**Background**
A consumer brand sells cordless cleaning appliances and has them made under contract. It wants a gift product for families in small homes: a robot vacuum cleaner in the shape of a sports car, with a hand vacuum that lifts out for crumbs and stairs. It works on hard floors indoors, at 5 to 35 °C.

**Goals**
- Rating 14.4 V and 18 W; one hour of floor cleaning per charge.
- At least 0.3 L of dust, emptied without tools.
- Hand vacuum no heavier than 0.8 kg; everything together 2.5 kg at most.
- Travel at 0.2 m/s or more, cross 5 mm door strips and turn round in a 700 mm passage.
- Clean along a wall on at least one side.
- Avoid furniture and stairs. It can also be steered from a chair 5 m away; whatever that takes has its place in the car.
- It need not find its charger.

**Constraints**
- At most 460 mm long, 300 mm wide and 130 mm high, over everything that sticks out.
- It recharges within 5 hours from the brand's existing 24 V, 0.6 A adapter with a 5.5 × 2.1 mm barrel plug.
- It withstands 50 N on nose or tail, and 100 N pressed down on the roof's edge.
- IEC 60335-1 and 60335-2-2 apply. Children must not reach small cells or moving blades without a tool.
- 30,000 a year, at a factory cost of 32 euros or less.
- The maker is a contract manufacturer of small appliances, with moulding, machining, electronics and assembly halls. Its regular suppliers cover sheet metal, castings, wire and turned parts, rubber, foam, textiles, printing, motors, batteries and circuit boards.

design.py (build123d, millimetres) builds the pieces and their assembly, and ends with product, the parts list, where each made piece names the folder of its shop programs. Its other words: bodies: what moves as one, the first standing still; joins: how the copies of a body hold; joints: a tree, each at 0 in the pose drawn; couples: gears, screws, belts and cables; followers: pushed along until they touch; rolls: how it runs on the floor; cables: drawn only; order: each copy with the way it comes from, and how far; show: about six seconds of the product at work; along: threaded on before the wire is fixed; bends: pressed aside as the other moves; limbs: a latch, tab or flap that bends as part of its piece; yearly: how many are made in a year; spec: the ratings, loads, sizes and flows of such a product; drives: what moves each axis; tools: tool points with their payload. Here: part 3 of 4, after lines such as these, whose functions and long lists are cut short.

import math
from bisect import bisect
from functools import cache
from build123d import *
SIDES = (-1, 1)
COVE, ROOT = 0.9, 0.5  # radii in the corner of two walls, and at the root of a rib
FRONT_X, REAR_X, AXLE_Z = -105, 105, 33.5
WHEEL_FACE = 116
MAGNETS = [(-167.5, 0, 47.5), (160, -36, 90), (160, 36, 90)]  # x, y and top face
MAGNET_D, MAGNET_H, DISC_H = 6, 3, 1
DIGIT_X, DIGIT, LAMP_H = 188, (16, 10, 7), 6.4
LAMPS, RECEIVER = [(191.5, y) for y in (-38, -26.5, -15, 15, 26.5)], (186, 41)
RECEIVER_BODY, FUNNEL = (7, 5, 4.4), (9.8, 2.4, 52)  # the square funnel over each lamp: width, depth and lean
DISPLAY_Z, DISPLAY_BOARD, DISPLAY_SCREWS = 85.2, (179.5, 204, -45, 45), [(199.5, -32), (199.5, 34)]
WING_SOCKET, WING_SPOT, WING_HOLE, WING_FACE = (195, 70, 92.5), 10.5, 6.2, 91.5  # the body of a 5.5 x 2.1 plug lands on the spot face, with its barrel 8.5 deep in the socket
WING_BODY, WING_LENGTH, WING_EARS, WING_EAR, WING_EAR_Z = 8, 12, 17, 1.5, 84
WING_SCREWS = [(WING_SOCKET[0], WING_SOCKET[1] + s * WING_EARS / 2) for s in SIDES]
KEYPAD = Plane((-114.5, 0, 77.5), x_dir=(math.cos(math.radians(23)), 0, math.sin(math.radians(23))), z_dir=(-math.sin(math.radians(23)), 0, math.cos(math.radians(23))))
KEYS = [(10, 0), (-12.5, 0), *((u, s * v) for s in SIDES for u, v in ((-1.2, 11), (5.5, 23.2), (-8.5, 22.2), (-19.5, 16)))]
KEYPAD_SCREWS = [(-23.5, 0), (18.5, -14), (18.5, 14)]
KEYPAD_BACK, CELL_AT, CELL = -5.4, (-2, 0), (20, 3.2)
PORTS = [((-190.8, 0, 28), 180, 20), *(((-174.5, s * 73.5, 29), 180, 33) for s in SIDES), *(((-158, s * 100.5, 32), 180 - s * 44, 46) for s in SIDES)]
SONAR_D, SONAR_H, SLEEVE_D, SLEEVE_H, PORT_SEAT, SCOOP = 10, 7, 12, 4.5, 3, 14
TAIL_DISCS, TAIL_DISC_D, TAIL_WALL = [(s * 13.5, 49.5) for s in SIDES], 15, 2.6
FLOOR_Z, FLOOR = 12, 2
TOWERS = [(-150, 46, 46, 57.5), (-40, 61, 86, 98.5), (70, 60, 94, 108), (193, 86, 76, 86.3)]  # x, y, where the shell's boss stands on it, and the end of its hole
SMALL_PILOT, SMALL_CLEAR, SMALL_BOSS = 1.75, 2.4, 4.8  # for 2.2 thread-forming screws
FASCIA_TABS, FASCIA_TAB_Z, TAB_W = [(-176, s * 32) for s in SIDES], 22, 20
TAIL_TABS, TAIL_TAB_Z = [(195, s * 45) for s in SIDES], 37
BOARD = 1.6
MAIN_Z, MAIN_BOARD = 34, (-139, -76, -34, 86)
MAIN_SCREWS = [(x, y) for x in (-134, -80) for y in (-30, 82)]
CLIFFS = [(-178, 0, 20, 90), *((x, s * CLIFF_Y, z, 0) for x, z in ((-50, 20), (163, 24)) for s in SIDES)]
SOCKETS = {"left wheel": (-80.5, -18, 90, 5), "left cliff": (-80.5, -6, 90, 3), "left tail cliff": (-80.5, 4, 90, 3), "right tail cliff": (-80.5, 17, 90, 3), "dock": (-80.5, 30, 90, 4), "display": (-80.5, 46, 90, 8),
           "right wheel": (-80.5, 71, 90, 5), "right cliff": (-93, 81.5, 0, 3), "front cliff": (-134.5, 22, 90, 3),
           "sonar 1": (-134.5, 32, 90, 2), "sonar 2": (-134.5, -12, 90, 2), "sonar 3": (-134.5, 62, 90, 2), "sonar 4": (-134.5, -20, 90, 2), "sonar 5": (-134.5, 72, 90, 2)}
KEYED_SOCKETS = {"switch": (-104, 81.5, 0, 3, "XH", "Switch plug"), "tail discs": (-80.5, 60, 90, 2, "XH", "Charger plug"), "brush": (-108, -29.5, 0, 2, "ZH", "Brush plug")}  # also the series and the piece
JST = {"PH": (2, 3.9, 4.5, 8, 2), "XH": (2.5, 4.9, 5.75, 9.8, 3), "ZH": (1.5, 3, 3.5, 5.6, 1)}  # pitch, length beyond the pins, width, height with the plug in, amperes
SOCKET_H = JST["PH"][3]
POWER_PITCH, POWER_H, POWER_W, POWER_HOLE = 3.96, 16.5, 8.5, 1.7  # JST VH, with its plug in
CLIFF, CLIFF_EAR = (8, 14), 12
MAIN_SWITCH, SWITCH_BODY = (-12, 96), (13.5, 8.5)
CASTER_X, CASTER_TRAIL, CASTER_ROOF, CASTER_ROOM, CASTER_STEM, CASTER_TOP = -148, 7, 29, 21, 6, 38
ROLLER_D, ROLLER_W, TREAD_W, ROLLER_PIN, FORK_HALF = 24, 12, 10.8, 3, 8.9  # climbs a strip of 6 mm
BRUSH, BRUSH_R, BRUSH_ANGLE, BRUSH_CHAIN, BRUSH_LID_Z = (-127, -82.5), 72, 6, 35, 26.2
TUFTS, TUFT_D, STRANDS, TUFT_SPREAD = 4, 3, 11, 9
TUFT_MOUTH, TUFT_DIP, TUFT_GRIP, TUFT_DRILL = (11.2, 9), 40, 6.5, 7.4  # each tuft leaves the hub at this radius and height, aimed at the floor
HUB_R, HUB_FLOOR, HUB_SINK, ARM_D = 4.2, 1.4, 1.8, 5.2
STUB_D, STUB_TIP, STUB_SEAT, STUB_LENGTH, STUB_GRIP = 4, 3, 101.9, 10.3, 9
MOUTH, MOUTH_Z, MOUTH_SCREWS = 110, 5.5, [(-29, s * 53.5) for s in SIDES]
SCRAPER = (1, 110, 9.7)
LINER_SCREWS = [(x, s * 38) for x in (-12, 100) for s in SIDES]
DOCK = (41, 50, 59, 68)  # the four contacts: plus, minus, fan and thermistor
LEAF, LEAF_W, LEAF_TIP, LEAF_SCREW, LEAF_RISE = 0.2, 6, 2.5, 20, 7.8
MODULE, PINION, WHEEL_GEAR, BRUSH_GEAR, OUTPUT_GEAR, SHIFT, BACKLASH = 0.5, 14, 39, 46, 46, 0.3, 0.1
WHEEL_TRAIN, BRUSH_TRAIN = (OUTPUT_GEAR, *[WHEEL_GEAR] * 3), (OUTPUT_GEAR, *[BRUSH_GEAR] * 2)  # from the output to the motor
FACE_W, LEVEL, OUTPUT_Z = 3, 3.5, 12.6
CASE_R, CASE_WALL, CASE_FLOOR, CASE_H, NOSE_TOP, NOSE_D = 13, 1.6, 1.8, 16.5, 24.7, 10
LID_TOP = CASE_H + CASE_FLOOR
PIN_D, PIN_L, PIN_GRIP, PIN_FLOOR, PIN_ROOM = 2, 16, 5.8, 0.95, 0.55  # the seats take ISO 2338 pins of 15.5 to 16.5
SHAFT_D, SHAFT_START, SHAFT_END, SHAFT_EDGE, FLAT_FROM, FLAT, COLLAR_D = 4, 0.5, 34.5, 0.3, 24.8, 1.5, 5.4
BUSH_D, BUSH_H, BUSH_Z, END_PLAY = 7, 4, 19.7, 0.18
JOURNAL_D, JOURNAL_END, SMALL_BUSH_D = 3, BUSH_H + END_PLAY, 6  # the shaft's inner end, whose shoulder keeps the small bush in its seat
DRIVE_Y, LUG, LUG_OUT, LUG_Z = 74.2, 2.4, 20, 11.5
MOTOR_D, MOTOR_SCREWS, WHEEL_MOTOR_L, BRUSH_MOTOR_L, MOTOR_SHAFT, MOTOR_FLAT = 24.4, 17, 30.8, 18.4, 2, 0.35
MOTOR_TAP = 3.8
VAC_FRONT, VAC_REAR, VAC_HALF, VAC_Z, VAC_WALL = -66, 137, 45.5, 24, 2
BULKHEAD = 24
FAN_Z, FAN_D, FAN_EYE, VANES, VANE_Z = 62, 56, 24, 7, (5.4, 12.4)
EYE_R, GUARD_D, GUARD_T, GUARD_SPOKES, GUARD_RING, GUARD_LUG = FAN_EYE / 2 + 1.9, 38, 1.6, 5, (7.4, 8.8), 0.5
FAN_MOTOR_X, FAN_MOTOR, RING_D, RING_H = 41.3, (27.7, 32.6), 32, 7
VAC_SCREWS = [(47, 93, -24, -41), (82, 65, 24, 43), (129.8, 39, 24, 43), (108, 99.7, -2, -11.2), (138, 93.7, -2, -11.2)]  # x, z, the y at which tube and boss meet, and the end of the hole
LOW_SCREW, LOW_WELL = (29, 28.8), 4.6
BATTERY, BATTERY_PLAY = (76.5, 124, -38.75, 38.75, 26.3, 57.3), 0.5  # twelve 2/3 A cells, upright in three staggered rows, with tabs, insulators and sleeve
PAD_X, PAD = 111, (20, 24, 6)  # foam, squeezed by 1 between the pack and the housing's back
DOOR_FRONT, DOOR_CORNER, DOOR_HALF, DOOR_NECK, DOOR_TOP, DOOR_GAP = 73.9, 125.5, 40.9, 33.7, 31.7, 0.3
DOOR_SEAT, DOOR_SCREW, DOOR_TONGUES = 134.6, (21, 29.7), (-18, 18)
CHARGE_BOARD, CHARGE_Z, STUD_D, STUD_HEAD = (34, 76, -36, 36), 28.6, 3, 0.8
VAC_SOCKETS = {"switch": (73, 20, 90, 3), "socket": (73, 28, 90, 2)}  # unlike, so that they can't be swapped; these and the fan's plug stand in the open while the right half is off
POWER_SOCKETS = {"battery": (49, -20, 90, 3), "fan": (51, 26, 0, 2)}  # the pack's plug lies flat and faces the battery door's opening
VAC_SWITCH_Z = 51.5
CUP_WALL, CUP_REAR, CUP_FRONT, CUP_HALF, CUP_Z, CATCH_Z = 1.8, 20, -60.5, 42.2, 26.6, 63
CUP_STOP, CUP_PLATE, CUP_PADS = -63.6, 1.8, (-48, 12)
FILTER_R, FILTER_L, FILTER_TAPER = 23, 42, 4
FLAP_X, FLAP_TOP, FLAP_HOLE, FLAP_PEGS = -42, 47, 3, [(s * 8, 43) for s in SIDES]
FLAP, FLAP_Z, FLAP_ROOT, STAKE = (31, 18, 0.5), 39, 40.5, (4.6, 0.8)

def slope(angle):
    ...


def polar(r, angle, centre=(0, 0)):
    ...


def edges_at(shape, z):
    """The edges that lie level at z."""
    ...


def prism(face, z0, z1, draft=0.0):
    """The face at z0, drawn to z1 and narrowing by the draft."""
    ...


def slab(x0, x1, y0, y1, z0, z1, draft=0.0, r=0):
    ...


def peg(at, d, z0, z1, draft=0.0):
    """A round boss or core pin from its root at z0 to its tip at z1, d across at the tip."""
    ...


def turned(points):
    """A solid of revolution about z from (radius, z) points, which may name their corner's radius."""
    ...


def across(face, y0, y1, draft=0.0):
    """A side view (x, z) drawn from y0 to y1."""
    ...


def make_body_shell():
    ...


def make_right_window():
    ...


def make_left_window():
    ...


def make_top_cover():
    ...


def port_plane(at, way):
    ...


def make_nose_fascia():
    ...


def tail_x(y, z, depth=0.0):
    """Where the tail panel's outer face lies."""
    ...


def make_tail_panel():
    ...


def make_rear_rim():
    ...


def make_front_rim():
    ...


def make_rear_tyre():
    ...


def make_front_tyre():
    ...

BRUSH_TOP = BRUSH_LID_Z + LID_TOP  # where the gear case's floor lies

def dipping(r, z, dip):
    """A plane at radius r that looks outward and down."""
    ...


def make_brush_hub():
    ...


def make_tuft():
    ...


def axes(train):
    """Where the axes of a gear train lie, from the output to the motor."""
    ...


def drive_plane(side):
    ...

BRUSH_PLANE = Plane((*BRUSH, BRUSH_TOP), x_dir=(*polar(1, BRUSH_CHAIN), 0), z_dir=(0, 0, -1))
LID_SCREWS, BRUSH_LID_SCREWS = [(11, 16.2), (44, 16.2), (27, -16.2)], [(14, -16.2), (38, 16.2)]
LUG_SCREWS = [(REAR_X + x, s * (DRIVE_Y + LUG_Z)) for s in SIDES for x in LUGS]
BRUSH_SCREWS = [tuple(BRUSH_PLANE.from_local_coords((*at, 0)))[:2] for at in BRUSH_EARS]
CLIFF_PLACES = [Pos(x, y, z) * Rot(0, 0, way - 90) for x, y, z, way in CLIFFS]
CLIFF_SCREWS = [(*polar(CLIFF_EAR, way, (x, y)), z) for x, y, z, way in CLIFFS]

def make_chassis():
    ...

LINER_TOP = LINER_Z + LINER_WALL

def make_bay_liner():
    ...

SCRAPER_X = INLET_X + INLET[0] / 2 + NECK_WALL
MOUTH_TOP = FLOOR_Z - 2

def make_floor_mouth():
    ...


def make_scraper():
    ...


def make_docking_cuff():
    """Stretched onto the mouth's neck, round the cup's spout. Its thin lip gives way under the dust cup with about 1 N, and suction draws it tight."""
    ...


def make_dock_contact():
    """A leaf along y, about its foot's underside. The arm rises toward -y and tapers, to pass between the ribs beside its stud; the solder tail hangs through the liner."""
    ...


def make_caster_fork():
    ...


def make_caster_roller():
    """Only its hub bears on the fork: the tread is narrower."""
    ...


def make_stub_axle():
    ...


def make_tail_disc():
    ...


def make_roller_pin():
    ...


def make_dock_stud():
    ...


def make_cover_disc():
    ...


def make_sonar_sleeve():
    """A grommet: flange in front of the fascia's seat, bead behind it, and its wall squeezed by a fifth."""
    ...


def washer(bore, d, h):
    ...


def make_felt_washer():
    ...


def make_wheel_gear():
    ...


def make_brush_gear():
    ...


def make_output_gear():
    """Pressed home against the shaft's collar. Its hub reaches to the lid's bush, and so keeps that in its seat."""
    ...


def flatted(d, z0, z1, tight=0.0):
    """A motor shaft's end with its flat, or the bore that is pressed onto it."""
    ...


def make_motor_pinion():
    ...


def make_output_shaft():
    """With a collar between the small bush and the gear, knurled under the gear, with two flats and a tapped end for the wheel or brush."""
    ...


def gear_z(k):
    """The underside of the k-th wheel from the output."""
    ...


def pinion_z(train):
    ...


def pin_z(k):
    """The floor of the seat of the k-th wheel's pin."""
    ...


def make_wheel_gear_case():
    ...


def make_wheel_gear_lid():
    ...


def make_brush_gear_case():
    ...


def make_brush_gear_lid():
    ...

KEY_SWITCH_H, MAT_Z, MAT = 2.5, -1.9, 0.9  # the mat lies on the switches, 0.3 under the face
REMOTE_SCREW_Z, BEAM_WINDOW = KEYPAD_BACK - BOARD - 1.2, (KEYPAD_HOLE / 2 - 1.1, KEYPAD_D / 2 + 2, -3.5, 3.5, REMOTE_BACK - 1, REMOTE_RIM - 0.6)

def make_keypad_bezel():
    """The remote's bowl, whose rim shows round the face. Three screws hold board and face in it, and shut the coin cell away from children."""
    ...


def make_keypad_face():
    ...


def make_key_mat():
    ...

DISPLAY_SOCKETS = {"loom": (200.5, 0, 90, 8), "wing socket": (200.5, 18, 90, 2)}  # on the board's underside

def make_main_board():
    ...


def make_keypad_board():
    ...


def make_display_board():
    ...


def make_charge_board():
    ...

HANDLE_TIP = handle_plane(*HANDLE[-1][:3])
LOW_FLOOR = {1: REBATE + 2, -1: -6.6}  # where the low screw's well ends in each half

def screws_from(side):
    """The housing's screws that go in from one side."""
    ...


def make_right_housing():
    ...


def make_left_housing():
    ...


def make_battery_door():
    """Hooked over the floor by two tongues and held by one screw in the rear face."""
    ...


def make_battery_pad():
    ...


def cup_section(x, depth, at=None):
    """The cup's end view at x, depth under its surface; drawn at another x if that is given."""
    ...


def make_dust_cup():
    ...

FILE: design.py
def make_inlet_flap():
    with BuildPart() as part:
        with BuildSketch():
            RectangleRounded(*FLAP[:2], 1.5)
            with Locations(*((y, z - FLAP_Z) for y, z in FLAP_PEGS)):
                Circle(FLAP_HOLE / 2, mode=Mode.SUBTRACT)
        extrude(amount=FLAP[2])
    return part.part


def cup_band(outer, inner, x0, x1, draft=0.0):
    """A ring that follows the cup's mouth, between two depths under its surface, from x0 to x1."""
    ring = lambda depth, lean, more: Solid.make_loft([cup_section(CUP_REAR, depth, x0 + more), cup_section(CUP_REAR, depth + lean, x1 - more)], ruled=True)
    return ring(outer, draft, 0).cut(ring(inner, -draft, 0.5))


FILTER_PLANE = Plane((CUP_REAR, 0, FAN_Z), x_dir=(0, 1, 0), z_dir=(-1, 0, 0))
CAGE_WALL, CAGE_FOOT, CAGE_RIBS = 1.5, 6, 6


def cage_r(z):
    return FILTER_R - 1 - z * slope(FILTER_TAPER)


def cage_bore(end):
    """The room inside the cage, which has three flats to each rib."""
    return Solid.make_loft([Wire.make_polygon([(*polar(cage_r(z) - CAGE_WALL + 0.15, 120 / CAGE_RIBS * k), z) for k in range(3 * CAGE_RIBS)]) for z in (-2, end)], ruled=True)


def make_filter_holder():
    """A plate that shuts the cup, with a spigot for its seal and a cage for the filter."""
    with BuildPart() as cage:
        add(turned([(0, -1), (cage_r(-1), -1), (cage_r(FILTER_L), FILTER_L), (0, FILTER_L)]))
        window = prism([(3, 0), polar(30, -27.5), polar(30, 27.5)], FILTER_L + 1, CAGE_FOOT, 0.8) - cage_bore(FILTER_L + 2)
        add([Rot(0, 0, 360 / CAGE_RIBS * k) * window for k in range(CAGE_RIBS)], mode=Mode.SUBTRACT)
    with BuildPart() as part:
        add(Solid.make_loft([cup_section(CUP_REAR, depth, CUP_REAR + x) for depth, x in ((0, 0), (0, 1), (CUP_PLATE - 1, CUP_PLATE))], ruled=True))
        add([cup_band(CUP_WALL + 1.1, CUP_WALL + 2.5, CUP_REAR + 0.5, CUP_REAR - 4, 0.06), FILTER_PLANE * cage.part])
        add(FILTER_PLANE * cage_bore(FILTER_L - CAGE_WALL), mode=Mode.SUBTRACT)
    return part.part


def make_cup_seal():
    with BuildPart() as part:
        add(cup_band(CUP_WALL - 0.2, CUP_WALL + 1.15, CUP_REAR, CUP_REAR - 2.8))
    return part.part


GASKET = (2 * FILTER_R - 4, 2 * FILTER_R + 8, 3)


def make_fan_gasket():
    return washer(*GASKET)


def make_fan_guard():
    """Keeps fingers out of the fan while the cup is off: no opening is wider than 4.5. Lugs on its spokes centre it in the bulkhead"""
    with BuildPart() as part:
        with BuildSketch():
            for outer, inner in ((GUARD_D / 2, EYE_R - 0.6), GUARD_RING[::-1]):
                Circle(outer)
                Circle(inner, mode=Mode.SUBTRACT)
            Circle(3)
            with PolarLocations(0, GUARD_SPOKES):
                Rectangle(EYE_R, 1.6, align=(Align.MIN, Align.CENTER))
        extrude(amount=GUARD_T)
        with BuildSketch(Plane.XY.offset(GUARD_T)):
            with PolarLocations(EYE_R - 0.15, GUARD_SPOKES):
                Rectangle(1.2, 1.6, align=(Align.MAX, Align.CENTER))
        extrude(amount=GUARD_LUG)
    return part.part


# The fan is drawn about the motor's front face, its shaft along +z. Seen from its eye it turns anticlockwise, and its vanes trail
FAN_PLANE = Plane((FAN_MOTOR_X, 0, FAN_Z), x_dir=(0, 1, 0), z_dir=(-1, 0, 0))
FAN_SHAFT, FAN_HUB, VANE_KNEE, PIP, CLIP = 2.3, (3, 10.5), (19.5, -24), 1.4, (1.5, 4, 0.4)
PIPS = [polar(VANE_KNEE[0], VANE_KNEE[1] + 360 / VANES * k) for k in range(VANES)]  # locate the shroud for its ultrasonic weld, whose energy directors are left out


def make_impeller():
    r = FAN_D / 2
    spine = [(FAN_EYE / 2 - 0.5, 0), VANE_KNEE, (r - 1, -58)]
    a, b = ([polar(radius, angle + s * 46 / radius) for radius, angle in spine] for s in SIDES)
    vane = Face(Wire([Edge.make_three_point_arc(*a), Edge.make_line(a[2], b[2]), Edge.make_three_point_arc(*b[::-1]), Edge.make_line(b[0], a[0])]).offset_2d(0.4))
    with BuildPart() as part:
        add(turned([(0, FAN_HUB[0]), (3.2, FAN_HUB[0]), (3.3, VANE_Z[0] - 1.5, ROOT), (r, VANE_Z[0] - 1.5), (r, VANE_Z[0]), (4, VANE_Z[0], COVE), (2.6, FAN_HUB[1]), (0, FAN_HUB[1])]))
        add([Rot(0, 0, 360 / VANES * k) * prism(vane, *VANE_Z, 0.7) for k in range(VANES)])
        fillet([e for e in edges_at(part.part, VANE_Z[0]) if not e.is_closed], ROOT)
        add([peg(at, PIP, VANE_Z[1] - 1, VANE_Z[1] + 1.1) for at in PIPS])
        add(flatted(FAN_SHAFT, 2, 12, 0.02), mode=Mode.SUBTRACT)
    return part.part


def make_impeller_shroud():
    r, z = FAN_EYE / 2, VANE_Z[1]
    with BuildPart() as part:
        add(turned([(r + 0.4, z), (FAN_D / 2, z), (FAN_D / 2, z + 1.2), (r + 1.3, z + 1.2), (r + 1.2, z + 3.2), (r, z + 3.2), (r, z + 0.4)]))
        add([peg(at, PIP + 0.1, z - 1, z + 2) for at in PIPS], mode=Mode.SUBTRACT)
    return part.part


def make_motor_ring():
    """A rubber cup over one end of the fan motor."""
    r, bore = RING_D / 2, FAN_MOTOR[0] / 2 - 0.04
    with BuildPart() as part:
        add(turned([(11.5, 1.5), (r, 1.5), (r, 3 - RING_H), (r + 2, 3 - RING_H), (r + 2, 1.5 - RING_H), (bore, 1.5 - RING_H), (bore, 0), (11.5, 0)]))
    return part.part


# ---- Bought parts
def screw(d, length, head, height, tip):
    """A pan head screw with a cross recess."""
    with BuildPart() as part:
        add(turned([(0, -length), (tip[0] / 2, -length), (d / 2, tip[1] - length), (d / 2, 0), (head / 2, 0), (head / 2, 0.5 * height), (0.31 * head, height), (0, height)]))
        add([Rot(0, 0, a) * slab(-0.26 * head, 0.26 * head, -0.06 * head, 0.06 * head, 0.45 * height, height + 1) for a in (0, 90)], mode=Mode.SUBTRACT)
    return part.part


def tapping_screw(d, length):
    return screw(d, length, 1.9 * d, 0.83 * d, (0.2 * d, 0.8 * d))


def rod(d, z0, z1, edge=0.2):
    with BuildPart() as part:
        add(peg((0, 0), d, z0, z1))
        chamfer(part.edges().filter_by(GeomType.CIRCLE), edge)
    return part.part


def can_motor(d, length, shaft, boss):
    with BuildPart() as part:
        add([rod(d, -length, 0, 0.6), peg((0, 0), boss, -1, 1.7)])
        add(peg((0, 0), shaft + 0.06, 3 - length, 3), mode=Mode.SUBTRACT)
    return part.part


def motor_shaft(d, length, shoulder, end):
    """Flatted from the shoulder that its pinion or impeller is pressed against."""
    with BuildPart() as part:
        add([peg((0, 0), d, 3.05 - length, shoulder), flatted(d, 1, end)])
    return part.part


def fan_shaft():
    """Grooved for the clip that keeps the impeller on."""
    with BuildPart() as part:
        add(motor_shaft(FAN_SHAFT, FAN_MOTOR[1], FAN_HUB[0], FAN_HUB[1] + 1.5))
        add(Pos(0, 0, FAN_HUB[1]) * turned([(CLIP[0] / 2, 0), (2, 0), (2, CLIP[2] + 0.05), (CLIP[0] / 2, CLIP[2] + 0.05)]), mode=Mode.SUBTRACT)
    return part.part


def e_clip():
    with BuildPart() as part:
        add(washer(*CLIP))
        add(slab(0, CLIP[1], -0.64, 0.64, -1, 1), mode=Mode.SUBTRACT)
    return part.part


def gear_motor_shaft(length, train):
    shoulder = pinion_z(train) + CASE_FLOOR
    return motor_shaft(MOTOR_SHAFT, length, shoulder, shoulder + FACE_W + 0.6)


def gear_motor(length, encoder):
    with BuildPart() as part:
        add(can_motor(MOTOR_D, length, MOTOR_SHAFT, 6.4))
        add(peg((0, 0), 22, 1 - length, -length - 6) if encoder else [slab(s * 8 - 0.2, s * 8 + 0.2, -1, 1, 1 - length, -length - 3) for s in SIDES])
        add([peg((0, s * MOTOR_SCREWS / 2), 3, 1, -MOTOR_TAP) for s in SIDES], mode=Mode.SUBTRACT)
    return part.part


def fan_motor():
    with BuildPart() as part:
        add(can_motor(*FAN_MOTOR, FAN_SHAFT, 8))
        add([slab(s * 9 - 1, s * 9 + 1, -0.2, 0.2, 1 - FAN_MOTOR[1], -FAN_MOTOR[1] - 3) for s in SIDES])
    return part.part


def block(x, y, z0, z1, r=0.5):
    with BuildPart() as part:
        add(slab(-x / 2, x / 2, -y / 2, y / 2, z0, z1, r=r))
    return part.part


def plugged_socket(poles, series="PH"):
    pitch, ends, width, height, _ = JST[series]
    length = pitch * (poles - 1) + ends
    with BuildPart() as part:
        add([block(length, width, 0, 0.75 * height, 0.3), block(length - 1, width - 1.1, 1, height, 0.3)])
    return part.part


def power_socket(poles):
    length = POWER_PITCH * (poles - 1) + 3.9
    with BuildPart() as part:
        add([block(length, POWER_W, 0, 9.4, 0.3), block(length - 0.6, 6.4, 1, POWER_H, 0.3)])
    return part.part


def cell_holder():
    """A sprung clip over the cell, with a solder tab at each side."""
    r = CELL[0] / 2 + 0.05
    with BuildPart() as part:
        add([block(14, 2 * r + 0.8, 0, CELL[1] + 0.4, 0), block(5, 2 * r + 4, 0, 0.4, 0)])
        add(slab(-8, 8, -r, r, -1, CELL[1] - 0.02), mode=Mode.SUBTRACT)
    return part.part


def receiver():
    """It lies on its back on a spacer, the lens up."""
    with BuildPart() as part:
        add([block(*RECEIVER_BODY[:2], 0, RECEIVER_BODY[2]), lamp(4, LAMP_H)])
    return part.part


def sonar():
    with BuildPart() as part:
        add(rod(SONAR_D, -SONAR_H, 0))
        add(peg((0, 0), SONAR_D - 2.4, -0.6, 1), mode=Mode.SUBTRACT)
    return part.part


def cliff_sensor():
    with BuildPart() as part:
        add([block(*CLIFF, -7, 1.6), slab(-3, 3, 0, CLIFF_EAR + 3, 0, 1.6, r=1)])
        add([peg((0, CLIFF_EAR), SMALL_CLEAR, -1, 2), *(peg((0, s * 3.2), 4, -8, -5.5) for s in SIDES)], mode=Mode.SUBTRACT)
    return part.part


def rocker_switch():
    """A spring ear at each end snaps behind the floor."""
    x = SWITCH_BODY[0] / 2
    ear_side = [(x - 1.5, -11), (x - 0.3, -11), (x + 0.6, -FLOOR - 0.7), (x + 0.6, -FLOOR - 0.05), (x - 0.2, -FLOOR - 0.05), (x - 0.9, -10), (x - 1.5, -10)]
    with BuildPart() as part:
        add([block(2 * x - 2.6, SWITCH_BODY[1], -11, 0, 0), block(*SWITCH_BODY, -1.4, 0, 0), block(15, 10.5, 0, 1.5), across([(-5, 1), (5, 1), (5, 4), (0, 2.4), (-5, 2.2)], -3, 3)])
        add([across([(s * px, z) for px, z in ear_side], -2.5, 2.5) for s in SIDES])
        add([slab(s * 2.5 - 0.3, s * 2.5 + 0.3, -1.8, 1.8, -16, -10) for s in SIDES])
    return part.part


def slide_switch():
    """For a wall of 2 mm, which lies in the groove behind its flange."""
    with BuildPart() as part:
        add([block(16, 7, 0.03, 1), block(11, 5, -VAC_WALL - 0.2, 0.5, 0), block(13.5, 7, -7.5, -VAC_WALL - 0.1), Pos(2.5, 0, 0) * block(4.5, 4, 0.5, 3.2)])
    return part.part


def handle_socket():
    with BuildPart() as part:
        add(turned([(0, -11), (4, -11), (4, -VAC_WALL - 0.05), (3.5, -VAC_WALL - 0.05), (3.5, 0.03), (4.4, 0.03), (4.4, 0.9), (2.85, 0.9), (2.85, -8.5), (1, -8.5), (1, -0.5), (0, -0.5)]))
    return part.part


def wing_socket():
    """About its face. Two screwed ears take the push of the plug."""
    r, ear_top, reach = WING_BODY / 2, WING_EAR_Z - WING_FACE, WING_EARS / 2 + SMALL_BOSS / 2
    with BuildPart() as part:
        add(turned([(0, -WING_LENGTH), (r, -WING_LENGTH), (r, 0), (2.85, 0), (2.85, -9), (1, -9), (1, -0.5), (0, -0.5)]))
        add([slab(-2.4, 2.4, s * (r - 1), s * reach, ear_top - WING_EAR, ear_top, r=0.8) for s in SIDES])
        add([peg((0, s * WING_EARS / 2), SMALL_CLEAR, ear_top - 2, ear_top + 1) for s in SIDES], mode=Mode.SUBTRACT)
    return part.part


def lamp(d, height):
    with BuildPart() as part:
        add(peg((0, 0), d, 0, height))
        fillet(part.edges().sort_by(Axis.Z)[-1], d / 2 - 0.1)
    return part.part


def digit():
    with BuildPart() as part:
        add(block(*DIGIT[:2], 0, DIGIT[2]))
        face = DIGIT[2] - 0.4, DIGIT[2] + 1
        add([slab(x - 0.6, x + 0.6, -2, 2, *face) for x in (-5.6, 0, 5.6)] + [slab(x - 2, x + 2, y - 0.6, y + 0.6, *face) for x in (-2.8, 2.8) for y in (-2.8, 2.8)], mode=Mode.SUBTRACT)
    return part.part


def key_switch():
    with BuildPart() as part:
        add([block(4.2, 3.2, 0, 1.8), peg((0, 0), 2.2, 1, KEY_SWITCH_H)])
    return part.part


def battery():
    with BuildPart() as part:
        add(slab(*BATTERY, r=2))
    return part.part


def filter_sleeve():
    with BuildPart() as part:
        add(turned([(0, FILTER_L), *((cage_r(z) + t, z) for z, t in ((FILTER_L, -0.03), (0.5, -0.03), (0.5, 1), (FILTER_L + 0.4, 1), (FILTER_L + 1, 0.4))), (0, FILTER_L + 1)]))
    return part.part


# ---- Places
def at_z(at, z, down=False):
    return Pos(*at[:2], z) * Rot(180 * down, 0, 0)


def wheel_place(x, side):
    return Plane((x, side * WHEEL_FACE, AXLE_Z), x_dir=(1, 0, 0), z_dir=(0, side, 0)).location


def socket_places(sockets, z, poles):
    return [Pos(x, y, z + BOARD) * Rot(0, 0, turn) for x, y, turn, n in sockets.values() if n == poles]


def keyed_place(name):
    x, y, turn, *_ = KEYED_SOCKETS[name]
    return Pos(x, y, MAIN_Z + BOARD) * Rot(0, 0, turn)


def hanging(socket, z):
    """The place of a plug under a board whose underside is at z."""
    return Pos(*socket[:2], z) * Rot(0, 0, socket[2]) * Rot(180, 0, 0)


DRIVES = [drive_plane(s).location for s in SIDES]
BOXES = [(DRIVES[0], WHEEL_TRAIN), (DRIVES[1], WHEEL_TRAIN), (BRUSH_PLANE.location, BRUSH_TRAIN)]
MOTORS = [place * Pos(axes(train)[-1], 0, -CASE_FLOOR) for place, train in BOXES]
BRUSH_HUB = Pos(*BRUSH, 0) * Rot(0, 0, BRUSH_ANGLE)
ROLLER = Pos(CASTER_X + CASTER_TRAIL, 0, ROLLER_D / 2) * Rot(90, 0, 0)
KEYPAD_AT, FAN_AT = KEYPAD.location, FAN_PLANE.location
DISPLAY_PLUG, WING_PLUG = (hanging(socket, DISPLAY_Z) for socket in DISPLAY_SOCKETS.values())
CELL_PLACE = KEYPAD_AT * at_z(CELL_AT, KEYPAD_BACK - BOARD, True)
POLES = (2, 3, 4, 5, 8)

if __name__ == "__main__":
    tapping, small_tapping = tapping_screw(2.9, 9.5), tapping_screw(2.2, 6.5)
    motor_screw, hub_screw = screw(3, 5, 5.6, 2.4, (2.3, 0.36)), screw(2, 8, 4, 1.6, (1.5, 0.24))
    gear_pin, magnet = rod(PIN_D, 0, PIN_L), rod(MAGNET_D, 0, MAGNET_H)
    bush, small_bush = washer(SHAFT_D + 0.02, BUSH_D, BUSH_H), washer(JOURNAL_D + 0.02, SMALL_BUSH_D, BUSH_H)
    wheel_motor, wheel_motor_shaft = gear_motor(WHEEL_MOTOR_L, True), gear_motor_shaft(WHEEL_MOTOR_L, WHEEL_TRAIN)
    wheel_case, wheel_lid, wheel_gear, brush_gear = make_wheel_gear_case(), make_wheel_gear_lid(), make_wheel_gear(), make_brush_gear()
    pinion, output_gear, output_shaft = make_motor_pinion(), make_output_gear(), make_output_shaft()
    rear_rim, rear_tyre, front_rim, front_tyre, stub = make_rear_rim(), make_rear_tyre(), make_front_rim(), make_front_tyre(), make_stub_axle()
    tuft, sleeve, transducer, cliff, tail_disc = make_tuft(), make_sonar_sleeve(), sonar(), cliff_sensor(), make_tail_disc()
    contact, stud, cover_disc, ring, led, key = make_dock_contact(), make_dock_stud(), make_cover_disc(), make_motor_ring(), lamp(3, LAMP_H), key_switch()
    plugs = {n: plugged_socket(n) for n in POLES} | {name: plugged_socket(poles, series) for name, (*_, poles, series, _) in KEYED_SOCKETS.items()}
    assembly = Compound(children=[
        Pos() * make_chassis(),  # Chassis-1
        Pos() * make_body_shell(),  # Body shell-1
        Pos() * make_nose_fascia(),  # Nose fascia-1
        Pos() * make_tail_panel(),  # Tail panel-1
        Pos() * make_left_window(),  # Left window-1
        Pos() * make_right_window(),  # Right window-1
        Pos() * make_top_cover(),  # Top cover-1
        *[at_z(at, at[2] + 0.05) * cover_disc for at in MAGNETS],  # Cover disc
        *[at_z(at, at[2] - MAGNET_H) * magnet for at in MAGNETS],  # Magnet
        *[at_z((x, s * y), z - FLOOR, True) * tapping for x, y, z, _ in TOWERS for s in SIDES],  # Body screw
        *[at_z(at, FASCIA_TAB_Z + 2) * tapping for at in FASCIA_TABS],  # Fascia screw
        *[at_z(at, TAIL_TAB_Z + 2) * tapping for at in TAIL_TABS],  # Tail screw
        *[port_plane(at, way).location * sleeve for at, way, _ in PORTS],  # Sonar sleeve
        *[port_plane(at, way).location * transducer for at, way, _ in PORTS],  # Sonar
        *[Pos(tail_x(*at, 0.8), *at) * Rot(0, 90, 0) * tail_disc for at in TAIL_DISCS],  # Tail disc
        at_z(WING_SOCKET, WING_FACE) * wing_socket(),  # Wing socket-1
        *[at_z(at, WING_EAR_Z - WING_EAR, True) * small_tapping for at in WING_SCREWS],  # Socket screw
        KEYPAD_AT * make_keypad_bezel(),  # Keypad bezel-1
        KEYPAD_AT * make_keypad_face(),  # Keypad face-1
        KEYPAD_AT * make_key_mat(),  # Key mat-1
        KEYPAD_AT * Pos(0, 0, KEYPAD_BACK - BOARD) * make_keypad_board(),  # Keypad board-1
        *[KEYPAD_AT * at_z(at, KEYPAD_BACK) * key for at in KEYS],  # Key switch
        *[KEYPAD_AT * at_z(at, REMOTE_SCREW_Z, True) * small_tapping for at in KEYPAD_SCREWS],  # Keypad screw
        CELL_PLACE * cell_holder(),  # Cell holder-1
        CELL_PLACE * rod(CELL[0], 0, CELL[1]),  # Coin cell-1
        Pos(0, 0, DISPLAY_Z) * make_display_board(),  # Display board-1
        Pos(DIGIT_X, 0, DISPLAY_Z + BOARD) * digit(),  # Digit-1
        *[at_z(at, DISPLAY_Z + BOARD) * led for at in LAMPS],  # Lamp
        at_z(RECEIVER, DISPLAY_Z + BOARD) * receiver(),  # Light sensor-1
        *[at_z(at, DISPLAY_Z, True) * small_tapping for at in DISPLAY_SCREWS],  # Display screw
        Pos(0, 0, MAIN_Z) * make_main_board(),  # Main board-1
        *[at_z(at, MAIN_Z + BOARD) * tapping for at in MAIN_SCREWS],  # Board screw
        *[place * plugs[2] for place in socket_places(SOCKETS, MAIN_Z, 2) + socket_places(VAC_SOCKETS, CHARGE_Z, 2) + [WING_PLUG]],  # Plug 2 way
        *[place * plugs[3] for place in socket_places(SOCKETS, MAIN_Z, 3) + socket_places(VAC_SOCKETS, CHARGE_Z, 3)],  # Plug 3 way
        *[place * plugs[4] for place in socket_places(SOCKETS, MAIN_Z, 4)],  # Plug 4 way
        *[place * plugs[5] for place in socket_places(SOCKETS, MAIN_Z, 5)],  # Plug 5 way
        *[place * plugs[8] for place in socket_places(SOCKETS, MAIN_Z, 8) + [DISPLAY_PLUG]],  # Plug 8 way
        keyed_place("switch") * plugs["switch"],  # Switch plug-1
        keyed_place("tail discs") * plugs["tail discs"],  # Charger plug-1
        keyed_place("brush") * plugs["brush"],  # Brush plug-1
        *[place * cliff for place in CLIFF_PLACES],  # Cliff sensor
        *[at_z(at, at[2] + 1.6) * small_tapping for at in CLIFF_SCREWS],  # Sensor screw
        at_z(MAIN_SWITCH, FLOOR_Z, True) * rocker_switch(),  # Main switch-1
        # Gearboxes: left wheel, right wheel, side brush
        *[place * wheel_case for place in DRIVES],  # Wheel gear case
        *[place * wheel_lid for place in DRIVES],  # Wheel gear lid
        BOXES[2][0] * make_brush_gear_case(),  # Brush gear case-1
        BOXES[2][0] * make_brush_gear_lid(),  # Brush gear lid-1
        *[place * wheel_motor for place in MOTORS[:2]],  # Wheel motor
        *[place * wheel_motor_shaft for place in MOTORS[:2]],  # Wheel motor shaft
        MOTORS[2] * gear_motor(BRUSH_MOTOR_L, False),  # Brush motor-1
        MOTORS[2] * gear_motor_shaft(BRUSH_MOTOR_L, BRUSH_TRAIN),  # Brush motor shaft-1
        *[place * Pos(0, s * MOTOR_SCREWS / 2, CASE_FLOOR) * motor_screw for place in MOTORS for s in SIDES],  # Motor screw
        *[place * Pos(axes(train)[-1], 0, pinion_z(train)) * pinion for place, train in BOXES],  # Motor pinion
        *[place * Pos(x, 0, pin_z(k)) * gear_pin for place, train in BOXES for k, x in enumerate(axes(train)[1:-1], 1)],  # Gear pin
        *[place * Pos(x, 0, gear_z(k)) * wheel_gear for place in DRIVES for k, x in enumerate(axes(WHEEL_TRAIN)[1:-1], 1)],  # Wheel gear
        *[BOXES[2][0] * Pos(x, 0, gear_z(k)) * brush_gear for k, x in enumerate(axes(BRUSH_TRAIN)[1:-1], 1)],  # Brush gear
        *[place * Pos(0, 0, OUTPUT_Z) * output_gear for place, _ in BOXES],  # Output gear
        *[place * output_shaft for place, _ in BOXES],  # Output shaft
        *[place * Pos(0, 0, BUSH_Z) * bush for place, _ in BOXES],  # Bush
        *[place * small_bush for place, _ in BOXES],  # Small bush
        *[place * at_z(at, LID_TOP) * small_tapping for (place, _), screws in zip(BOXES, (LID_SCREWS, LID_SCREWS, BRUSH_LID_SCREWS)) for at in screws],  # Lid screw
        *[at_z(at, AXLE_Z + LUG / 2) * tapping for at in LUG_SCREWS],  # Drive screw
        *[at_z(at, BRUSH_LID_Z + 2 * CASE_FLOOR) * tapping for at in BRUSH_SCREWS],  # Brush drive screw
        # Wheels, brush and caster
        *[wheel_place(REAR_X, s) * rear_rim for s in SIDES],  # Rear rim
        *[wheel_place(REAR_X, s) * rear_tyre for s in SIDES],  # Rear tyre
        *[place * Pos(0, 0, SHAFT_END + t) * hub_screw for (place, _), t in zip(BOXES, (2, 2, HUB_FLOOR))],  # Hub screw
        *[wheel_place(FRONT_X, s) * front_rim for s in SIDES],  # Front rim
        *[wheel_place(FRONT_X, s) * front_tyre for s in SIDES],  # Front tyre
        *[wheel_place(FRONT_X, s) * Pos(0, 0, STUB_SEAT - WHEEL_FACE) * stub for s in SIDES],  # Stub axle
        BRUSH_HUB * make_brush_hub(),  # Brush hub-1
        *[Pos(*BRUSH, 0) * Rot(0, 0, BRUSH_ANGLE + 360 / TUFTS * k) * tuft for k in range(TUFTS)],  # Tuft
        at_z(BRUSH, BRUSH_TOP - NOSE_TOP - 1) * make_felt_washer(),  # Felt washer-1
        Pos(CASTER_X, 0, 0) * make_caster_fork(),  # Caster fork-1
        ROLLER * make_caster_roller(),  # Caster roller-1
        ROLLER * Pos(0, 0, FORK_HALF) * make_roller_pin(),  # Roller pin-1
        Pos(CASTER_X, 0, CASTER_TOP + 0.25) * washer(4.3, 9, 0.8),  # Caster washer-1
        Pos(CASTER_X, 0, CASTER_TOP + 1.05) * tapping,  # Caster screw-1
        # Air way and bay
        Pos() * make_floor_mouth(),  # Floor mouth-1
        Plane.YZ.location * Pos(0, MOUTH_TOP - SCRAPER[2] / 2, SCRAPER_X) * make_scraper(),  # Scraper-1
        *[at_z(at, MOUTH_TOP, True) * tapping for at in MOUTH_SCREWS],  # Mouth screw
        Pos() * make_docking_cuff(),  # Docking cuff-1
        Pos() * make_bay_liner(),  # Bay liner-1

        *[at_z(at, FLOOR_Z, True) * tapping for at in LINER_SCREWS],  # Liner screw
        *[Pos(x, 0, LINER_TOP) * contact for x in DOCK],  # Dock contact
        *[Pos(x, LEAF_SCREW, LINER_TOP + LEAF) * small_tapping for x in DOCK],  # Contact screw
        # Hand vacuum
        Pos() * make_left_housing(),  # Left housing-1
        Pos() * make_right_housing(),  # Right housing-1
        *[Pos(x, y + 2 * s, z) * Rot(-90 * s, 0, 0) * tapping for s in SIDES for x, z, y, _ in screws_from(s)],  # Housing screw
        Pos(LOW_SCREW[0], LOW_FLOOR[1], LOW_SCREW[1]) * Rot(-90, 0, 0) * small_tapping,  # Low housing screw-1
        FAN_AT * fan_motor(),  # Fan motor-1
        FAN_AT * fan_shaft(),  # Fan motor shaft-1
        *[place * ring for place in (FAN_AT, FAN_AT * Pos(0, 0, -FAN_MOTOR[1]) * Rot(180, 0, 0))],  # Motor ring
        FAN_AT * make_impeller(),  # Impeller-1
        FAN_AT * make_impeller_shroud(),  # Impeller shroud-1
        FAN_AT * Pos(0, 0, FAN_HUB[1] + 0.02) * e_clip(),  # Impeller clip-1
        Pos() * battery(),  # Battery-1
        Pos(PAD_X, 0, BATTERY[5]) * make_battery_pad(),  # Battery pad-1
        Pos() * make_battery_door(),  # Battery door-1
        Pos(VAC_REAR - 0.42, *DOOR_SCREW) * Rot(0, 90, 0) * small_tapping,  # Door screw-1
        Pos(0, 0, CHARGE_Z) * make_charge_board(),  # Charge board-1
        socket_places(POWER_SOCKETS, CHARGE_Z, 3)[0] * Pos(0, 0, POWER_W / 2) * Rot(90, 0, 0) * power_socket(3),  # Battery plug-1
        socket_places(POWER_SOCKETS, CHARGE_Z, 2)[0] * power_socket(2),  # Fan plug-1
        *[Pos(x, 0, VAC_Z) * stud for x in DOCK],  # Dock stud
        Pos(VAC_REAR, 0, VAC_SWITCH_Z) * Rot(0, 90, 0) * slide_switch(),  # Fan switch-1
        HANDLE_TIP.location * handle_socket(),  # Handle socket-1
        Pos(BULKHEAD - 3.15, 0, FAN_Z) * Rot(0, 90, 0) * make_fan_gasket(),  # Fan gasket-1
        Pos(BULKHEAD - 0.15 - GUARD_T, 0, FAN_Z) * Rot(0, 90, 0) * make_fan_guard(),  # Fan guard-1
        Pos() * make_dust_cup(),  # Dust cup-1
        Plane.YZ.location * Pos(0, FLAP_Z, FLAP_X) * make_inlet_flap(),  # Inlet flap-1
        Pos() * make_filter_holder(),  # Filter holder-1
        Pos() * make_cup_seal(),  # Cup seal-1
        FILTER_PLANE.location * filter_sleeve(),  # Filter-1
    ])


# ---- The product
def made(name, material, finish, **more):
    return {name: {"folder": name.lower().replace(" ", "_"), "material": material, "finish": finish, **more}}


def bought(name, what, finish, material, grams, **more):
    return {name: {"bought": what, "finish": finish, "material": material, "grams": grams, **more}}


def copies(piece, *numbers):
    return [f"{piece}-{n}" for n in numbers]


def every(piece, count):
    return copies(piece, *range(1, count + 1))


def put(names, way=(0, 0, 1), travel=40):
    return {"put": [names] if isinstance(names, str) else names, "from": [round(v, 4) for v in way], "travel": travel}


def group(name, first, *steps):
    return {"group": name, "steps": [{"put": [first]}, *steps]}


def spot(place, *at):
    return [round(v, 3) for v in (place * Pos(*at)).position]


def heading(place, sign=1):
    return [round(sign * v, 4) for v in Plane(place).z_dir]


def hinge(name, on, place, x=0):
    return {"name": name, "type": "hinge", "on": on, "moves": name, "at": spot(place, x, 0, 0), "axis": heading(place)}


BLUE, SMOKE, DARK, WHITE, RUBBER = "#0a86f5 plastic", "#4c4c4f plastic", "#323234 plastic", "#f2f2f2 plastic", "black rubber"
UP, DOWN, FORWARD, AFT, LEFT, RIGHT = (0, 0, 1), (0, 0, -1), (-1, 0, 0), (1, 0, 0), (0, -1, 0), (0, 1, 0)
WHEEL_MOTOR = "brushed DC motor 370, 12 V 2.5 W 5500 rpm, with Hall encoder"
BRUSH_MOTOR = "brushed DC motor 310, 12 V 1 W 5800 rpm, M3 face"
FAN_UNIT = "brushed DC motor 365, 14.4 V 13 W 16000 rpm, shaft with flat and groove"
MOTOR_THREADS = [{"male": False, "d": 3, "pitch": 0.5, "from": [0, s * MOTOR_SCREWS / 2, 0], "to": [0, s * MOTOR_SCREWS / 2, -MOTOR_TAP]} for s in SIDES]
PLUGS, plug_count = {}, {}
for board_name, sockets in (("Main board-1", SOCKETS.values()), ("Charge board-1", VAC_SOCKETS.values()), ("Display board-1", DISPLAY_SOCKETS.values())):
    for *_, poles in sockets:
        plug_count[poles] = plug_count.get(poles, 0) + 1
        PLUGS.setdefault(board_name, []).append(f"Plug {poles} way-{plug_count[poles]}")
PLUGS["Main board-1"] += [f"{piece}-1" for *_, piece in KEYED_SOCKETS.values()]
PLUGS["Charge board-1"] += ["Battery plug-1", "Fan plug-1"]

# The three gearboxes: name, case, lid, motor, its shaft, compound gears from the output on, and the numbers of its pins and lid screws
GEARBOXES = [("left wheel", "Wheel gear case-1", "Wheel gear lid-1", "Wheel motor-1", "Wheel motor shaft-1", copies("Wheel gear", 1, 2, 3), (1, 2, 3)),
             ("right wheel", "Wheel gear case-2", "Wheel gear lid-2", "Wheel motor-2", "Wheel motor shaft-2", copies("Wheel gear", 4, 5, 6), (4, 5, 6)),
             ("side brush", "Brush gear case-1", "Brush gear lid-1", "Brush motor-1", "Brush motor shaft-1", copies("Brush gear", 1, 2), (7, 8))]
DRIVEN = [["Rear rim-1", "Rear tyre-1"], ["Rear rim-2", "Rear tyre-2"], ["Brush hub-1", *every("Tuft", TUFTS)]]
bodies, joints, couples, joins, gearbox_steps = {"frame": ["Chassis-1"]}, [], [], [], []
for n, ((name, case, lid, motor, rotor, gears, numbers), (place, train), driven) in enumerate(zip(GEARBOXES, BOXES, DRIVEN), 1):
    stages = [name, *(f"{name} gear {k}" for k in range(1, len(train))), f"{name} rotor"]
    toothed, out, back = [f"Output gear-{n}", *gears, f"Motor pinion-{n}"], heading(place), heading(place, -1)
    bodies |= {stage: [gear] for stage, gear in zip(stages, toothed)}
    bodies[name] += [f"Output shaft-{n}", f"Hub screw-{n}", *driven]
    bodies[stages[-1]] += [rotor]
    joints += [hinge(stage, "frame", place, x) for stage, x in zip(stages, axes(train))]
    couples += [{"follows": stages[k + 1], "drive": stages[k], "ratio": -teeth / PINION, "between": [toothed[k + 1], toothed[k]]} for k, teeth in enumerate(train)]
    joins += [[f"Output gear-{n}", f"Output shaft-{n}", "press"], [f"Motor pinion-{n}", rotor, "press"], [f"Small bush-{n}", case, "press"], [f"Bush-{n}", lid, "press"]]
    gearbox_steps += [group(f"{name} output", f"Output shaft-{n}", put(f"Output gear-{n}", out, 30)), group(f"{name} lid", lid, put(f"Bush-{n}", back, 15)),
                      group(f"{name} drive", case, put(f"Small bush-{n}", out, 20), put(copies("Gear pin", *numbers), out, 20), put([motor, rotor], back, 15), put(copies("Motor screw", 2 * n - 1, 2 * n), out, 20), put(f"Motor pinion-{n}", out, 20),
                            *(put(gear, out, 20) for gear in gears[::-1]), put(f"@{name} output", out, 20), put(f"@{name} lid", out, 30), put(copies("Lid screw", *numbers), out, 10))]

bodies |= {
    "left front wheel": ["Front rim-1", "Front tyre-1"], "right front wheel": ["Front rim-2", "Front tyre-2"],
    "caster": ["Caster fork-1", "Roller pin-1", "Caster washer-1", "Caster screw-1"], "roller": ["Caster roller-1"],
    "cover": ["Top cover-1", *every("Cover disc", 3)],
    "remote": ["Keypad bezel-1", "Keypad face-1", "Key mat-1", "Keypad board-1", *every("Key switch", len(KEYS)), *every("Keypad screw", 3), "Cell holder-1", "Coin cell-1"],
    "hand vacuum": ["Left housing-1", "Right housing-1", *every("Housing screw", len(VAC_SCREWS)), "Low housing screw-1", "Fan motor-1", *every("Motor ring", 2), "Battery-1", "Charge board-1", *PLUGS["Charge board-1"], *every("Dock stud", 4),
                    "Battery pad-1", "Battery door-1", "Door screw-1", "Fan switch-1", "Handle socket-1", "Fan gasket-1", "Fan guard-1", "Dust cup-1", "Inlet flap-1", "Filter holder-1", "Cup seal-1", "Filter-1"],
    "fan": ["Fan motor shaft-1", "Impeller-1", "Impeller shroud-1", "Impeller clip-1"]}
joints += [
    hinge("left front wheel", "frame", wheel_place(FRONT_X, -1)), hinge("right front wheel", "frame", wheel_place(FRONT_X, 1)),
    hinge("caster", "frame", Pos(CASTER_X, 0, CASTER_ROOF)), hinge("roller", "caster", ROLLER),
    # The cover has no guide: it lifts off three magnets
    {"name": "cover", "type": "slide", "on": "frame", "moves": "cover", "at": [0, 0, 110], "axis": list(UP), "range": [0, 150], "comes_out": True},
    {"name": "remote", "type": "slide", "on": "frame", "moves": "remote", "at": spot(KEYPAD_AT, 0, 0, 0), "axis": heading(KEYPAD_AT), "range": [0, 40], "comes_out": True, "lifts_off": True, "after": {"cover": 150}},
    # Once it is off its detents and out of the guide ribs, the hand vacuum is free in the hand, and leaves the bay with its handle tipped up
    {"name": "hand vacuum", "type": "slide", "on": "frame", "moves": "hand vacuum", "at": [40, 0, FAN_Z], "axis": list(UP), "range": [0, 100], "comes_out": True, "holds_by": "hand", "after": {"cover": 150}},
    hinge("fan", "hand vacuum", FAN_AT)]
joins += [
    ["Left window-1", "Body shell-1", "glue"], ["Right window-1", "Body shell-1", "glue"], ["Cell holder-1", "Keypad board-1", "solder"], ["Coin cell-1", "Cell holder-1", "clamp"], ["Battery pad-1", "Battery-1", "glue"],
    *([m, "Body shell-1", "glue"] for m in every("Magnet", 3)), *([d, "Top cover-1", "glue"] for d in every("Cover disc", 3)),
    *([f"Sonar sleeve-{n}", other, "press"] for n in range(1, len(PORTS) + 1) for other in ("Nose fascia-1", f"Sonar-{n}")), *([d, "Tail panel-1", "press"] for d in every("Tail disc", 2)),
    *([k, "Keypad board-1", "solder"] for k in every("Key switch", len(KEYS))), *([p, "Display board-1", "solder"] for p in ["Digit-1", "Light sensor-1", *every("Lamp", len(LAMPS))]),
    *([p, board_name, "solder"] for board_name, plugs_on_it in PLUGS.items() for p in plugs_on_it), *([s, "Charge board-1", "solder"] for s in every("Dock stud", 4)),
    ["Main switch-1", "Chassis-1", "snap"], *([s, "Chassis-1", "press"] for s in every("Stub axle", 2)), ["Roller pin-1", "Caster fork-1", "press"],
    *([f"{end} tyre-{n}", f"{end} rim-{n}", "press"] for end in ("Front", "Rear") for n in (1, 2)), *([t, "Brush hub-1", "glue"] for t in every("Tuft", TUFTS)),
    ["Scraper-1", "Floor mouth-1", "glue"], ["Docking cuff-1", "Floor mouth-1", "press"],
    ["Impeller-1", "Fan motor shaft-1", "press"], ["Impeller shroud-1", "Impeller-1", "weld"], *([r, "Fan motor-1", "press"] for r in every("Motor ring", 2)),
    ["Fan gasket-1", "Left housing-1", "glue"], ["Fan guard-1", "Left housing-1", "glue"], ["Dust cup-1", "Inlet flap-1", "stake"], ["Filter-1", "Filter holder-1", "press"], ["Cup seal-1", "Filter holder-1", "press"], ["Cup seal-1", "Dust cup-1", "press"],
    ["Dust cup-1", "Left housing-1", "snap"], ["Dust cup-1", "Right housing-1", "snap"]]

ON_KEYPAD, UNDER_KEYPAD = heading(KEYPAD_AT), heading(KEYPAD_AT, -1)
order = [
    {"put": ["Chassis-1"]},
    group("caster", "Caster fork-1", put("Caster roller-1", DOWN, 20), put("Roller pin-1", LEFT, 20)), put("@caster", DOWN), put("Caster washer-1"), put("Caster screw-1"),
    *gearbox_steps,
    {"put": ["@left wheel drive"], "path": [[0, 18, 0], [0, 0, 90]]}, {"put": ["@right wheel drive"], "path": [[0, -18, 0], [0, 0, 90]]}, put(every("Drive screw", 4)),
    put("@side brush drive", UP, 80), put(every("Brush drive screw", 3)),
    group("mouth", "Floor mouth-1", put("Scraper-1", DOWN, 10)), put("@mouth", DOWN, 20), put(every("Mouth screw", 2), DOWN, 15), put("Docking cuff-1"),
    put(every("Cliff sensor", len(CLIFFS))), put(every("Sensor screw", len(CLIFFS))), put("Main switch-1", DOWN, 25),
    group("main board", "Main board-1", put(PLUGS["Main board-1"], UP, 10)), put("@main board", UP, 60), put(every("Board screw", 4)),
    group("liner", "Bay liner-1", put(every("Dock contact", 4), UP, 70), put(every("Contact screw", 4), UP, 70)), put("@liner", UP, 90), put(every("Liner screw", 4), DOWN, 15),
    *(group(f"sonar {n}", f"Sonar sleeve-{n}", put(f"Sonar-{n}", (*polar(-1, way), 0), 10)) for n, (_, way, _) in enumerate(PORTS, 1)),
    group("nose", "Nose fascia-1", *(put(f"@sonar {n}", (*polar(1, way), 0), 20) for n, (_, way, _) in enumerate(PORTS, 1))), put("@nose", FORWARD, 60), put(every("Fascia screw", 2)),
    group("tail", "Tail panel-1", put(every("Tail disc", 2), AFT, 15)), put("@tail", AFT, 30), put(every("Tail screw", 2), UP, 70),
    group("keypad board", "Keypad board-1", put(every("Key switch", len(KEYS)), ON_KEYPAD, 10), put("Cell holder-1", UNDER_KEYPAD, 10), put("Coin cell-1", Plane(KEYPAD_AT).x_dir, 40)),
    group("remote", "Keypad face-1", put("Key mat-1", UNDER_KEYPAD, 10), put("@keypad board", UNDER_KEYPAD, 15), put("Keypad bezel-1", UNDER_KEYPAD, 20), put(every("Keypad screw", 3), UNDER_KEYPAD, 15)),
    group("display", "Display board-1", put(["Digit-1", "Light sensor-1", *every("Lamp", len(LAMPS))], UP, 10), put(PLUGS["Display board-1"], DOWN, 10)),
    group("body", "Body shell-1", put(["Left window-1", "Right window-1"], UP, 60), put(every("Magnet", 3)), put("Wing socket-1", DOWN, 90), put(every("Socket screw", 2), DOWN, 90), put("@display", DOWN, 90), put(every("Display screw", 2), DOWN, 90)),
    put("@body", UP, 110), put(every("Body screw", 8), DOWN, 100), put("@remote", ON_KEYPAD),
    *(step for n, way in ((1, LEFT), (2, RIGHT)) for step in [
        group(f"rear wheel {n}", f"Rear rim-{n}", put(f"Rear tyre-{n}", [-v for v in way], 20)), put(f"@rear wheel {n}", way, 25), put(f"Hub screw-{n}", way, 20),
        group(f"front wheel {n}", f"Front rim-{n}", put(f"Front tyre-{n}", [-v for v in way], 20)), put(f"@front wheel {n}", way, 25), put(f"Stub axle-{n}", way, 30)]),
    put("Felt washer-1", DOWN, 20), group("brush", "Brush hub-1", *(put(f"Tuft-{k + 1}", heading(BRUSH_HUB * Rot(0, 0, 360 / TUFTS * k) * dipping(*TUFT_MOUTH, TUFT_DIP).location), 12) for k in range(TUFTS))), put("@brush", DOWN, 20), put("Hub screw-3", DOWN, 15),
    group("impeller", "Impeller-1", put("Impeller shroud-1", FORWARD, 10)),
    {"group": "fan", "steps": [{"put": ["Fan motor-1", "Fan motor shaft-1"]}, put("Motor ring-1", FORWARD, 20), put("Motor ring-2", AFT, 15), put("@impeller", FORWARD, 15), {"put": ["Impeller clip-1"], "path": [[0, -4, 0], [-10, 0, 0]]}]},
    group("charge board", "Charge board-1", put(every("Dock stud", 4), DOWN, 10), put(PLUGS["Charge board-1"], UP, 10)),
    group("filter", "Filter holder-1", put("Cup seal-1", FORWARD, 50), put("Filter-1", FORWARD, 50)),
    group("cup", "Dust cup-1", put("Inlet flap-1", AFT, 70), put("@filter", AFT, 50)),
    group("battery", "Battery-1", put("Battery pad-1", UP, 10)),
    group("hand vacuum", "Left housing-1", put("@charge board", RIGHT, 60), put("@fan", RIGHT, 60), put(["Fan switch-1", "Handle socket-1"], RIGHT, 60), put("Right housing-1", RIGHT, 80), put("@battery", DOWN, 50),
          {"put": ["Battery door-1"], "turn": {"at": [DOOR_FRONT, 0, BATTERY[4]], "axis": list(RIGHT), "angle": 5}, "path": [[1.4, 0, -0.1], [0, 0, -25]]}, put("Door screw-1", AFT, 12),
          put(copies("Housing screw", 1, 2), LEFT, 85), put([*copies("Housing screw", 3, 4, 5), "Low housing screw-1"], RIGHT, 85), {"put": ["Fan guard-1", "Fan gasket-1"], "path": [[-10, 0, 0], [0, 0, 80]]}, put("@cup", UP, 90)),
    put("@hand vacuum", UP, 100),
    group("cover", "Top cover-1", put(every("Cover disc", 3), DOWN, 60)), put("@cover", UP, 80)]


def lead(d, colour, *corners, body="frame"):
    """A cable along straight runs, with a bend of over three diameters' radius at each corner."""
    points = [Vector(*c) for c in corners]
    ways = [(b - a).normalized() for a, b in zip(points, points[1:])]
    through = [(points[0], ways[0])]
    for corner, before, after in zip(points[1:], ways, ways[1:]):
        back = 3.3 * d * slope(before.get_angle(after) / 2)
        through += [(corner - before * back, before), (corner + after * back, after)]
    through.append((points[-1], ways[-1]))
    return {"d": d, "finish": colour, "through": [[body, [round(v, 2) for v in p], [round(v, 3) for v in w]] for p, w in through]}


def loom(d, colours, *corners, body="frame"):
    """Several cores that run side by side."""
    shifts = [(k - (len(colours) - 1) / 2) * (d + 0.05) for k in range(len(colours))]
    return [lead(d, colour, *((x + s, y + s, z + s * (0 < k < len(corners) - 1)) for k, (x, y, z) in enumerate(corners)), body=body) for s, colour in zip(shifts, colours)]


def from_plug(name, z, shift=0.0):
    """Out of a plug on the main board and straight up to z."""
    x, y, turn, *_ = (SOCKETS | KEYED_SOCKETS)[name]
    at, height = polar(shift, turn, (x, y)), JST[KEYED_SOCKETS[name][4]][3] if name in KEYED_SOCKETS else SOCKET_H
    return (*at, MAIN_Z + BOARD + height), (*at, z)


def into_vac_plug(name, z):
    x, y, *_ = VAC_SOCKETS[name]
    return (x, y, z), (x, y, CHARGE_Z + BOARD + SOCKET_H)


def onto_cliff(k, z):
    x, y, ear_z, _ = CLIFFS[k]
    return (x, y, z), (x, y, ear_z + 1.6)


def past_brush_motor(z, y):
    return (-80.5, -30, z), (-74, -41, z), (-74, -55, z), (-58, y, z - 8)


def behind(port, depth):
    return tuple(port_plane(*port[:2]).from_local_coords((0, 0, -SONAR_H - depth)))


# Supply: one NiMH pack in the hand vacuum, 14.4 V, 1.25 A running, with a thermistor and a 60 C thermostat, on a 10 A plug and behind a resettable fuse (holds 2 A, trips at 4 A).
#   VBAT 14.4 V, 0.4 A running and 1 A with all three motors at their limits: dock studs and leaves, dock plug, main switch, main board.
#   +5 V 0.16 A: a step-down converter (0.1 W lost), fed from VBAT or the charger, for the controller, encoders, cliff sensors, sonar, receiver and display. It shuts off when the pack falls to 11.9 V.
#   Charging from a 24 V 0.6 A adapter, of which it takes 0.45 A: tail discs or wing socket, each behind its own diode, a resettable fuse, then a step-down converter that holds 0.43 A up to 18.5 V (4 hours),
#   with the main switch on or off. It runs only while the controller reads the pack's thermistor and keeps pulsing it. The handle's socket charges slowly, at 0.07 A, and locks the fan out.
#   The robot doesn't look for its charger: it stops and beeps when the pack is low, and is steered back or plugged in.
# Wheel motors (0.15 A, limited to 0.33 A, which is 0.24 N m at the wheel): one DRV8870 bridge each, which brakes by shorting; two motor wires and three for the Hall encoder each.
# Brush motor (0.1 A, limited to 0.28 A): a third bridge, brush plug. The controller reads all three currents, backs away when the wheels push, and reverses, then stops, a jammed brush.
# Fan motor (0.9 A, 4.5 A stalled): 10 A plug, a resettable fuse of its own (holds 1.25 A) and a transistor, on the charge board. The slide switch works its gate until the pack falls to 12.5 V;
#   docked, the controller overrides that through the third contact.
# Five sonars, a screened lead each: one pings while its neighbour listens, so that no ringing hides a near obstacle. Five cliff sensors, three cores each.
# Remote control: a CR2032 and a 38 kHz infrared sender, seen through the cover by the receiver on the display board. Its stop key stops all drives; the main switch, or lifting the hand vacuum out, cuts them off.
# No lead fits a socket of another pin-out: the main switch has a 3-way XH plug, the tail discs a 2-way XH, the brush motor a ZH; on the charge board the slide switch has three ways and the handle's socket two.
# The body has one loom, of eight cores, for display, receiver and wing socket. Its loop in the tail lets it be plugged in with the body held 150 above its place.
RED, GREY, BLACK, YELLOW = "red plastic", "grey plastic", "black plastic", "yellow plastic"
PAIR, TRIO = (RED, BLACK), (RED, GREY, BLACK)
ENCODER = (REAR_X + axes(WHEEL_TRAIN)[-1], DRIVE_Y - CASE_FLOOR - WHEEL_MOTOR_L - 3)
BRUSH_TERMINALS = [spot(MOTORS[2], s * 8, 0, -BRUSH_MOTOR_L - 3) for s in SIDES]
FAN_TERMINAL = FAN_MOTOR_X + FAN_MOTOR[1] + 2.2
cables = [
    *loom(1.1, TRIO, *from_plug("left wheel", 50), *past_brush_motor(50, -70), (-30, -70, 24), (26, -70, 24), (58, -70, 58), (ENCODER[0], -66, 58), (ENCODER[0], -ENCODER[1], 58), (ENCODER[0], -ENCODER[1], AXLE_Z + 11)),
    *loom(1.1, TRIO, *from_plug("right wheel", 54), (-55, 70, 54), (-25, 70, 24), (26, 70, 24), (58, 70, 58), (ENCODER[0], 66, 58), (ENCODER[0], ENCODER[1], 58), (ENCODER[0], ENCODER[1], AXLE_Z + 11)),
    *loom(0.8, TRIO, *from_plug("left cliff", 54), *past_brush_motor(54, -78), *onto_cliff(1, 36)),
    *loom(0.8, TRIO, *from_plug("right cliff", 50), (-58, 84, 50), *onto_cliff(2, 36)),
    *loom(0.8, TRIO, *from_plug("left tail cliff", 58), *past_brush_motor(58, -74), (-25, -75, 27), (30, -75, 27), (80, -75, 54), (150, -75, 54), *onto_cliff(3, 54)),
    *loom(0.8, TRIO, *from_plug("right tail cliff", 59), (-80.5, 73.5, 59), (-25, 73.5, 27), (30, 73.5, 27), (80, 73.5, 54), (150, 73.5, 54), *onto_cliff(4, 54)),
    *loom(0.8, TRIO, *from_plug("front cliff", 48), (-150, 18, 46), (-170, -4, 38), (-177, -4, 32), (-177, -4, CLIFFS[0][2] + 1.6)),
    *loom(1.1, TRIO, *from_plug("display", 64), (-80.5, 78, 64), (-22, 78, 31), (28, 78, 31), (80, 78, 59), (140, 78, 60), (178, 64, 62), (184, 30, 38), (184, -56, 38), (184, -56, 60), (200.5, -30, 66),
          (*DISPLAY_SOCKETS["loom"][:2], 66), spot(DISPLAY_PLUG, 0, 0, SOCKET_H)),
    *(lead(1.2, colour, *from_plug("tail discs", 51, k - 1), (-62, 67.5 + k, 51), (-25, 67.5 + k, 18), (45, 67.5 + k, 18), (84, 67.5 + k, 51), (140, 67.5 + k, 51), (180, 56, 50 + k), (190, y, z), (tail_x(y, z, 9.8), y, z)) for k, colour, (y, z) in zip((0, 2), (RED, BLACK), TAIL_DISCS)),
    *loom(1, PAIR, (*WING_SOCKET[:2], WING_FACE - WING_LENGTH), (*WING_SOCKET[:2], 70), (*DISPLAY_SOCKETS["wing socket"][:2], 70), spot(WING_PLUG, 0, 0, SOCKET_H)),
    *(lead(1.4, RED, *from_plug("switch", 55 + s, JST["XH"][0] * s), (-70, 88, 55 + s), (MAIN_SWITCH[0] + 2.5 * s, MAIN_SWITCH[1], 40 + s), (MAIN_SWITCH[0] + 2.5 * s, MAIN_SWITCH[1], FLOOR_Z + 16)) for s in SIDES),
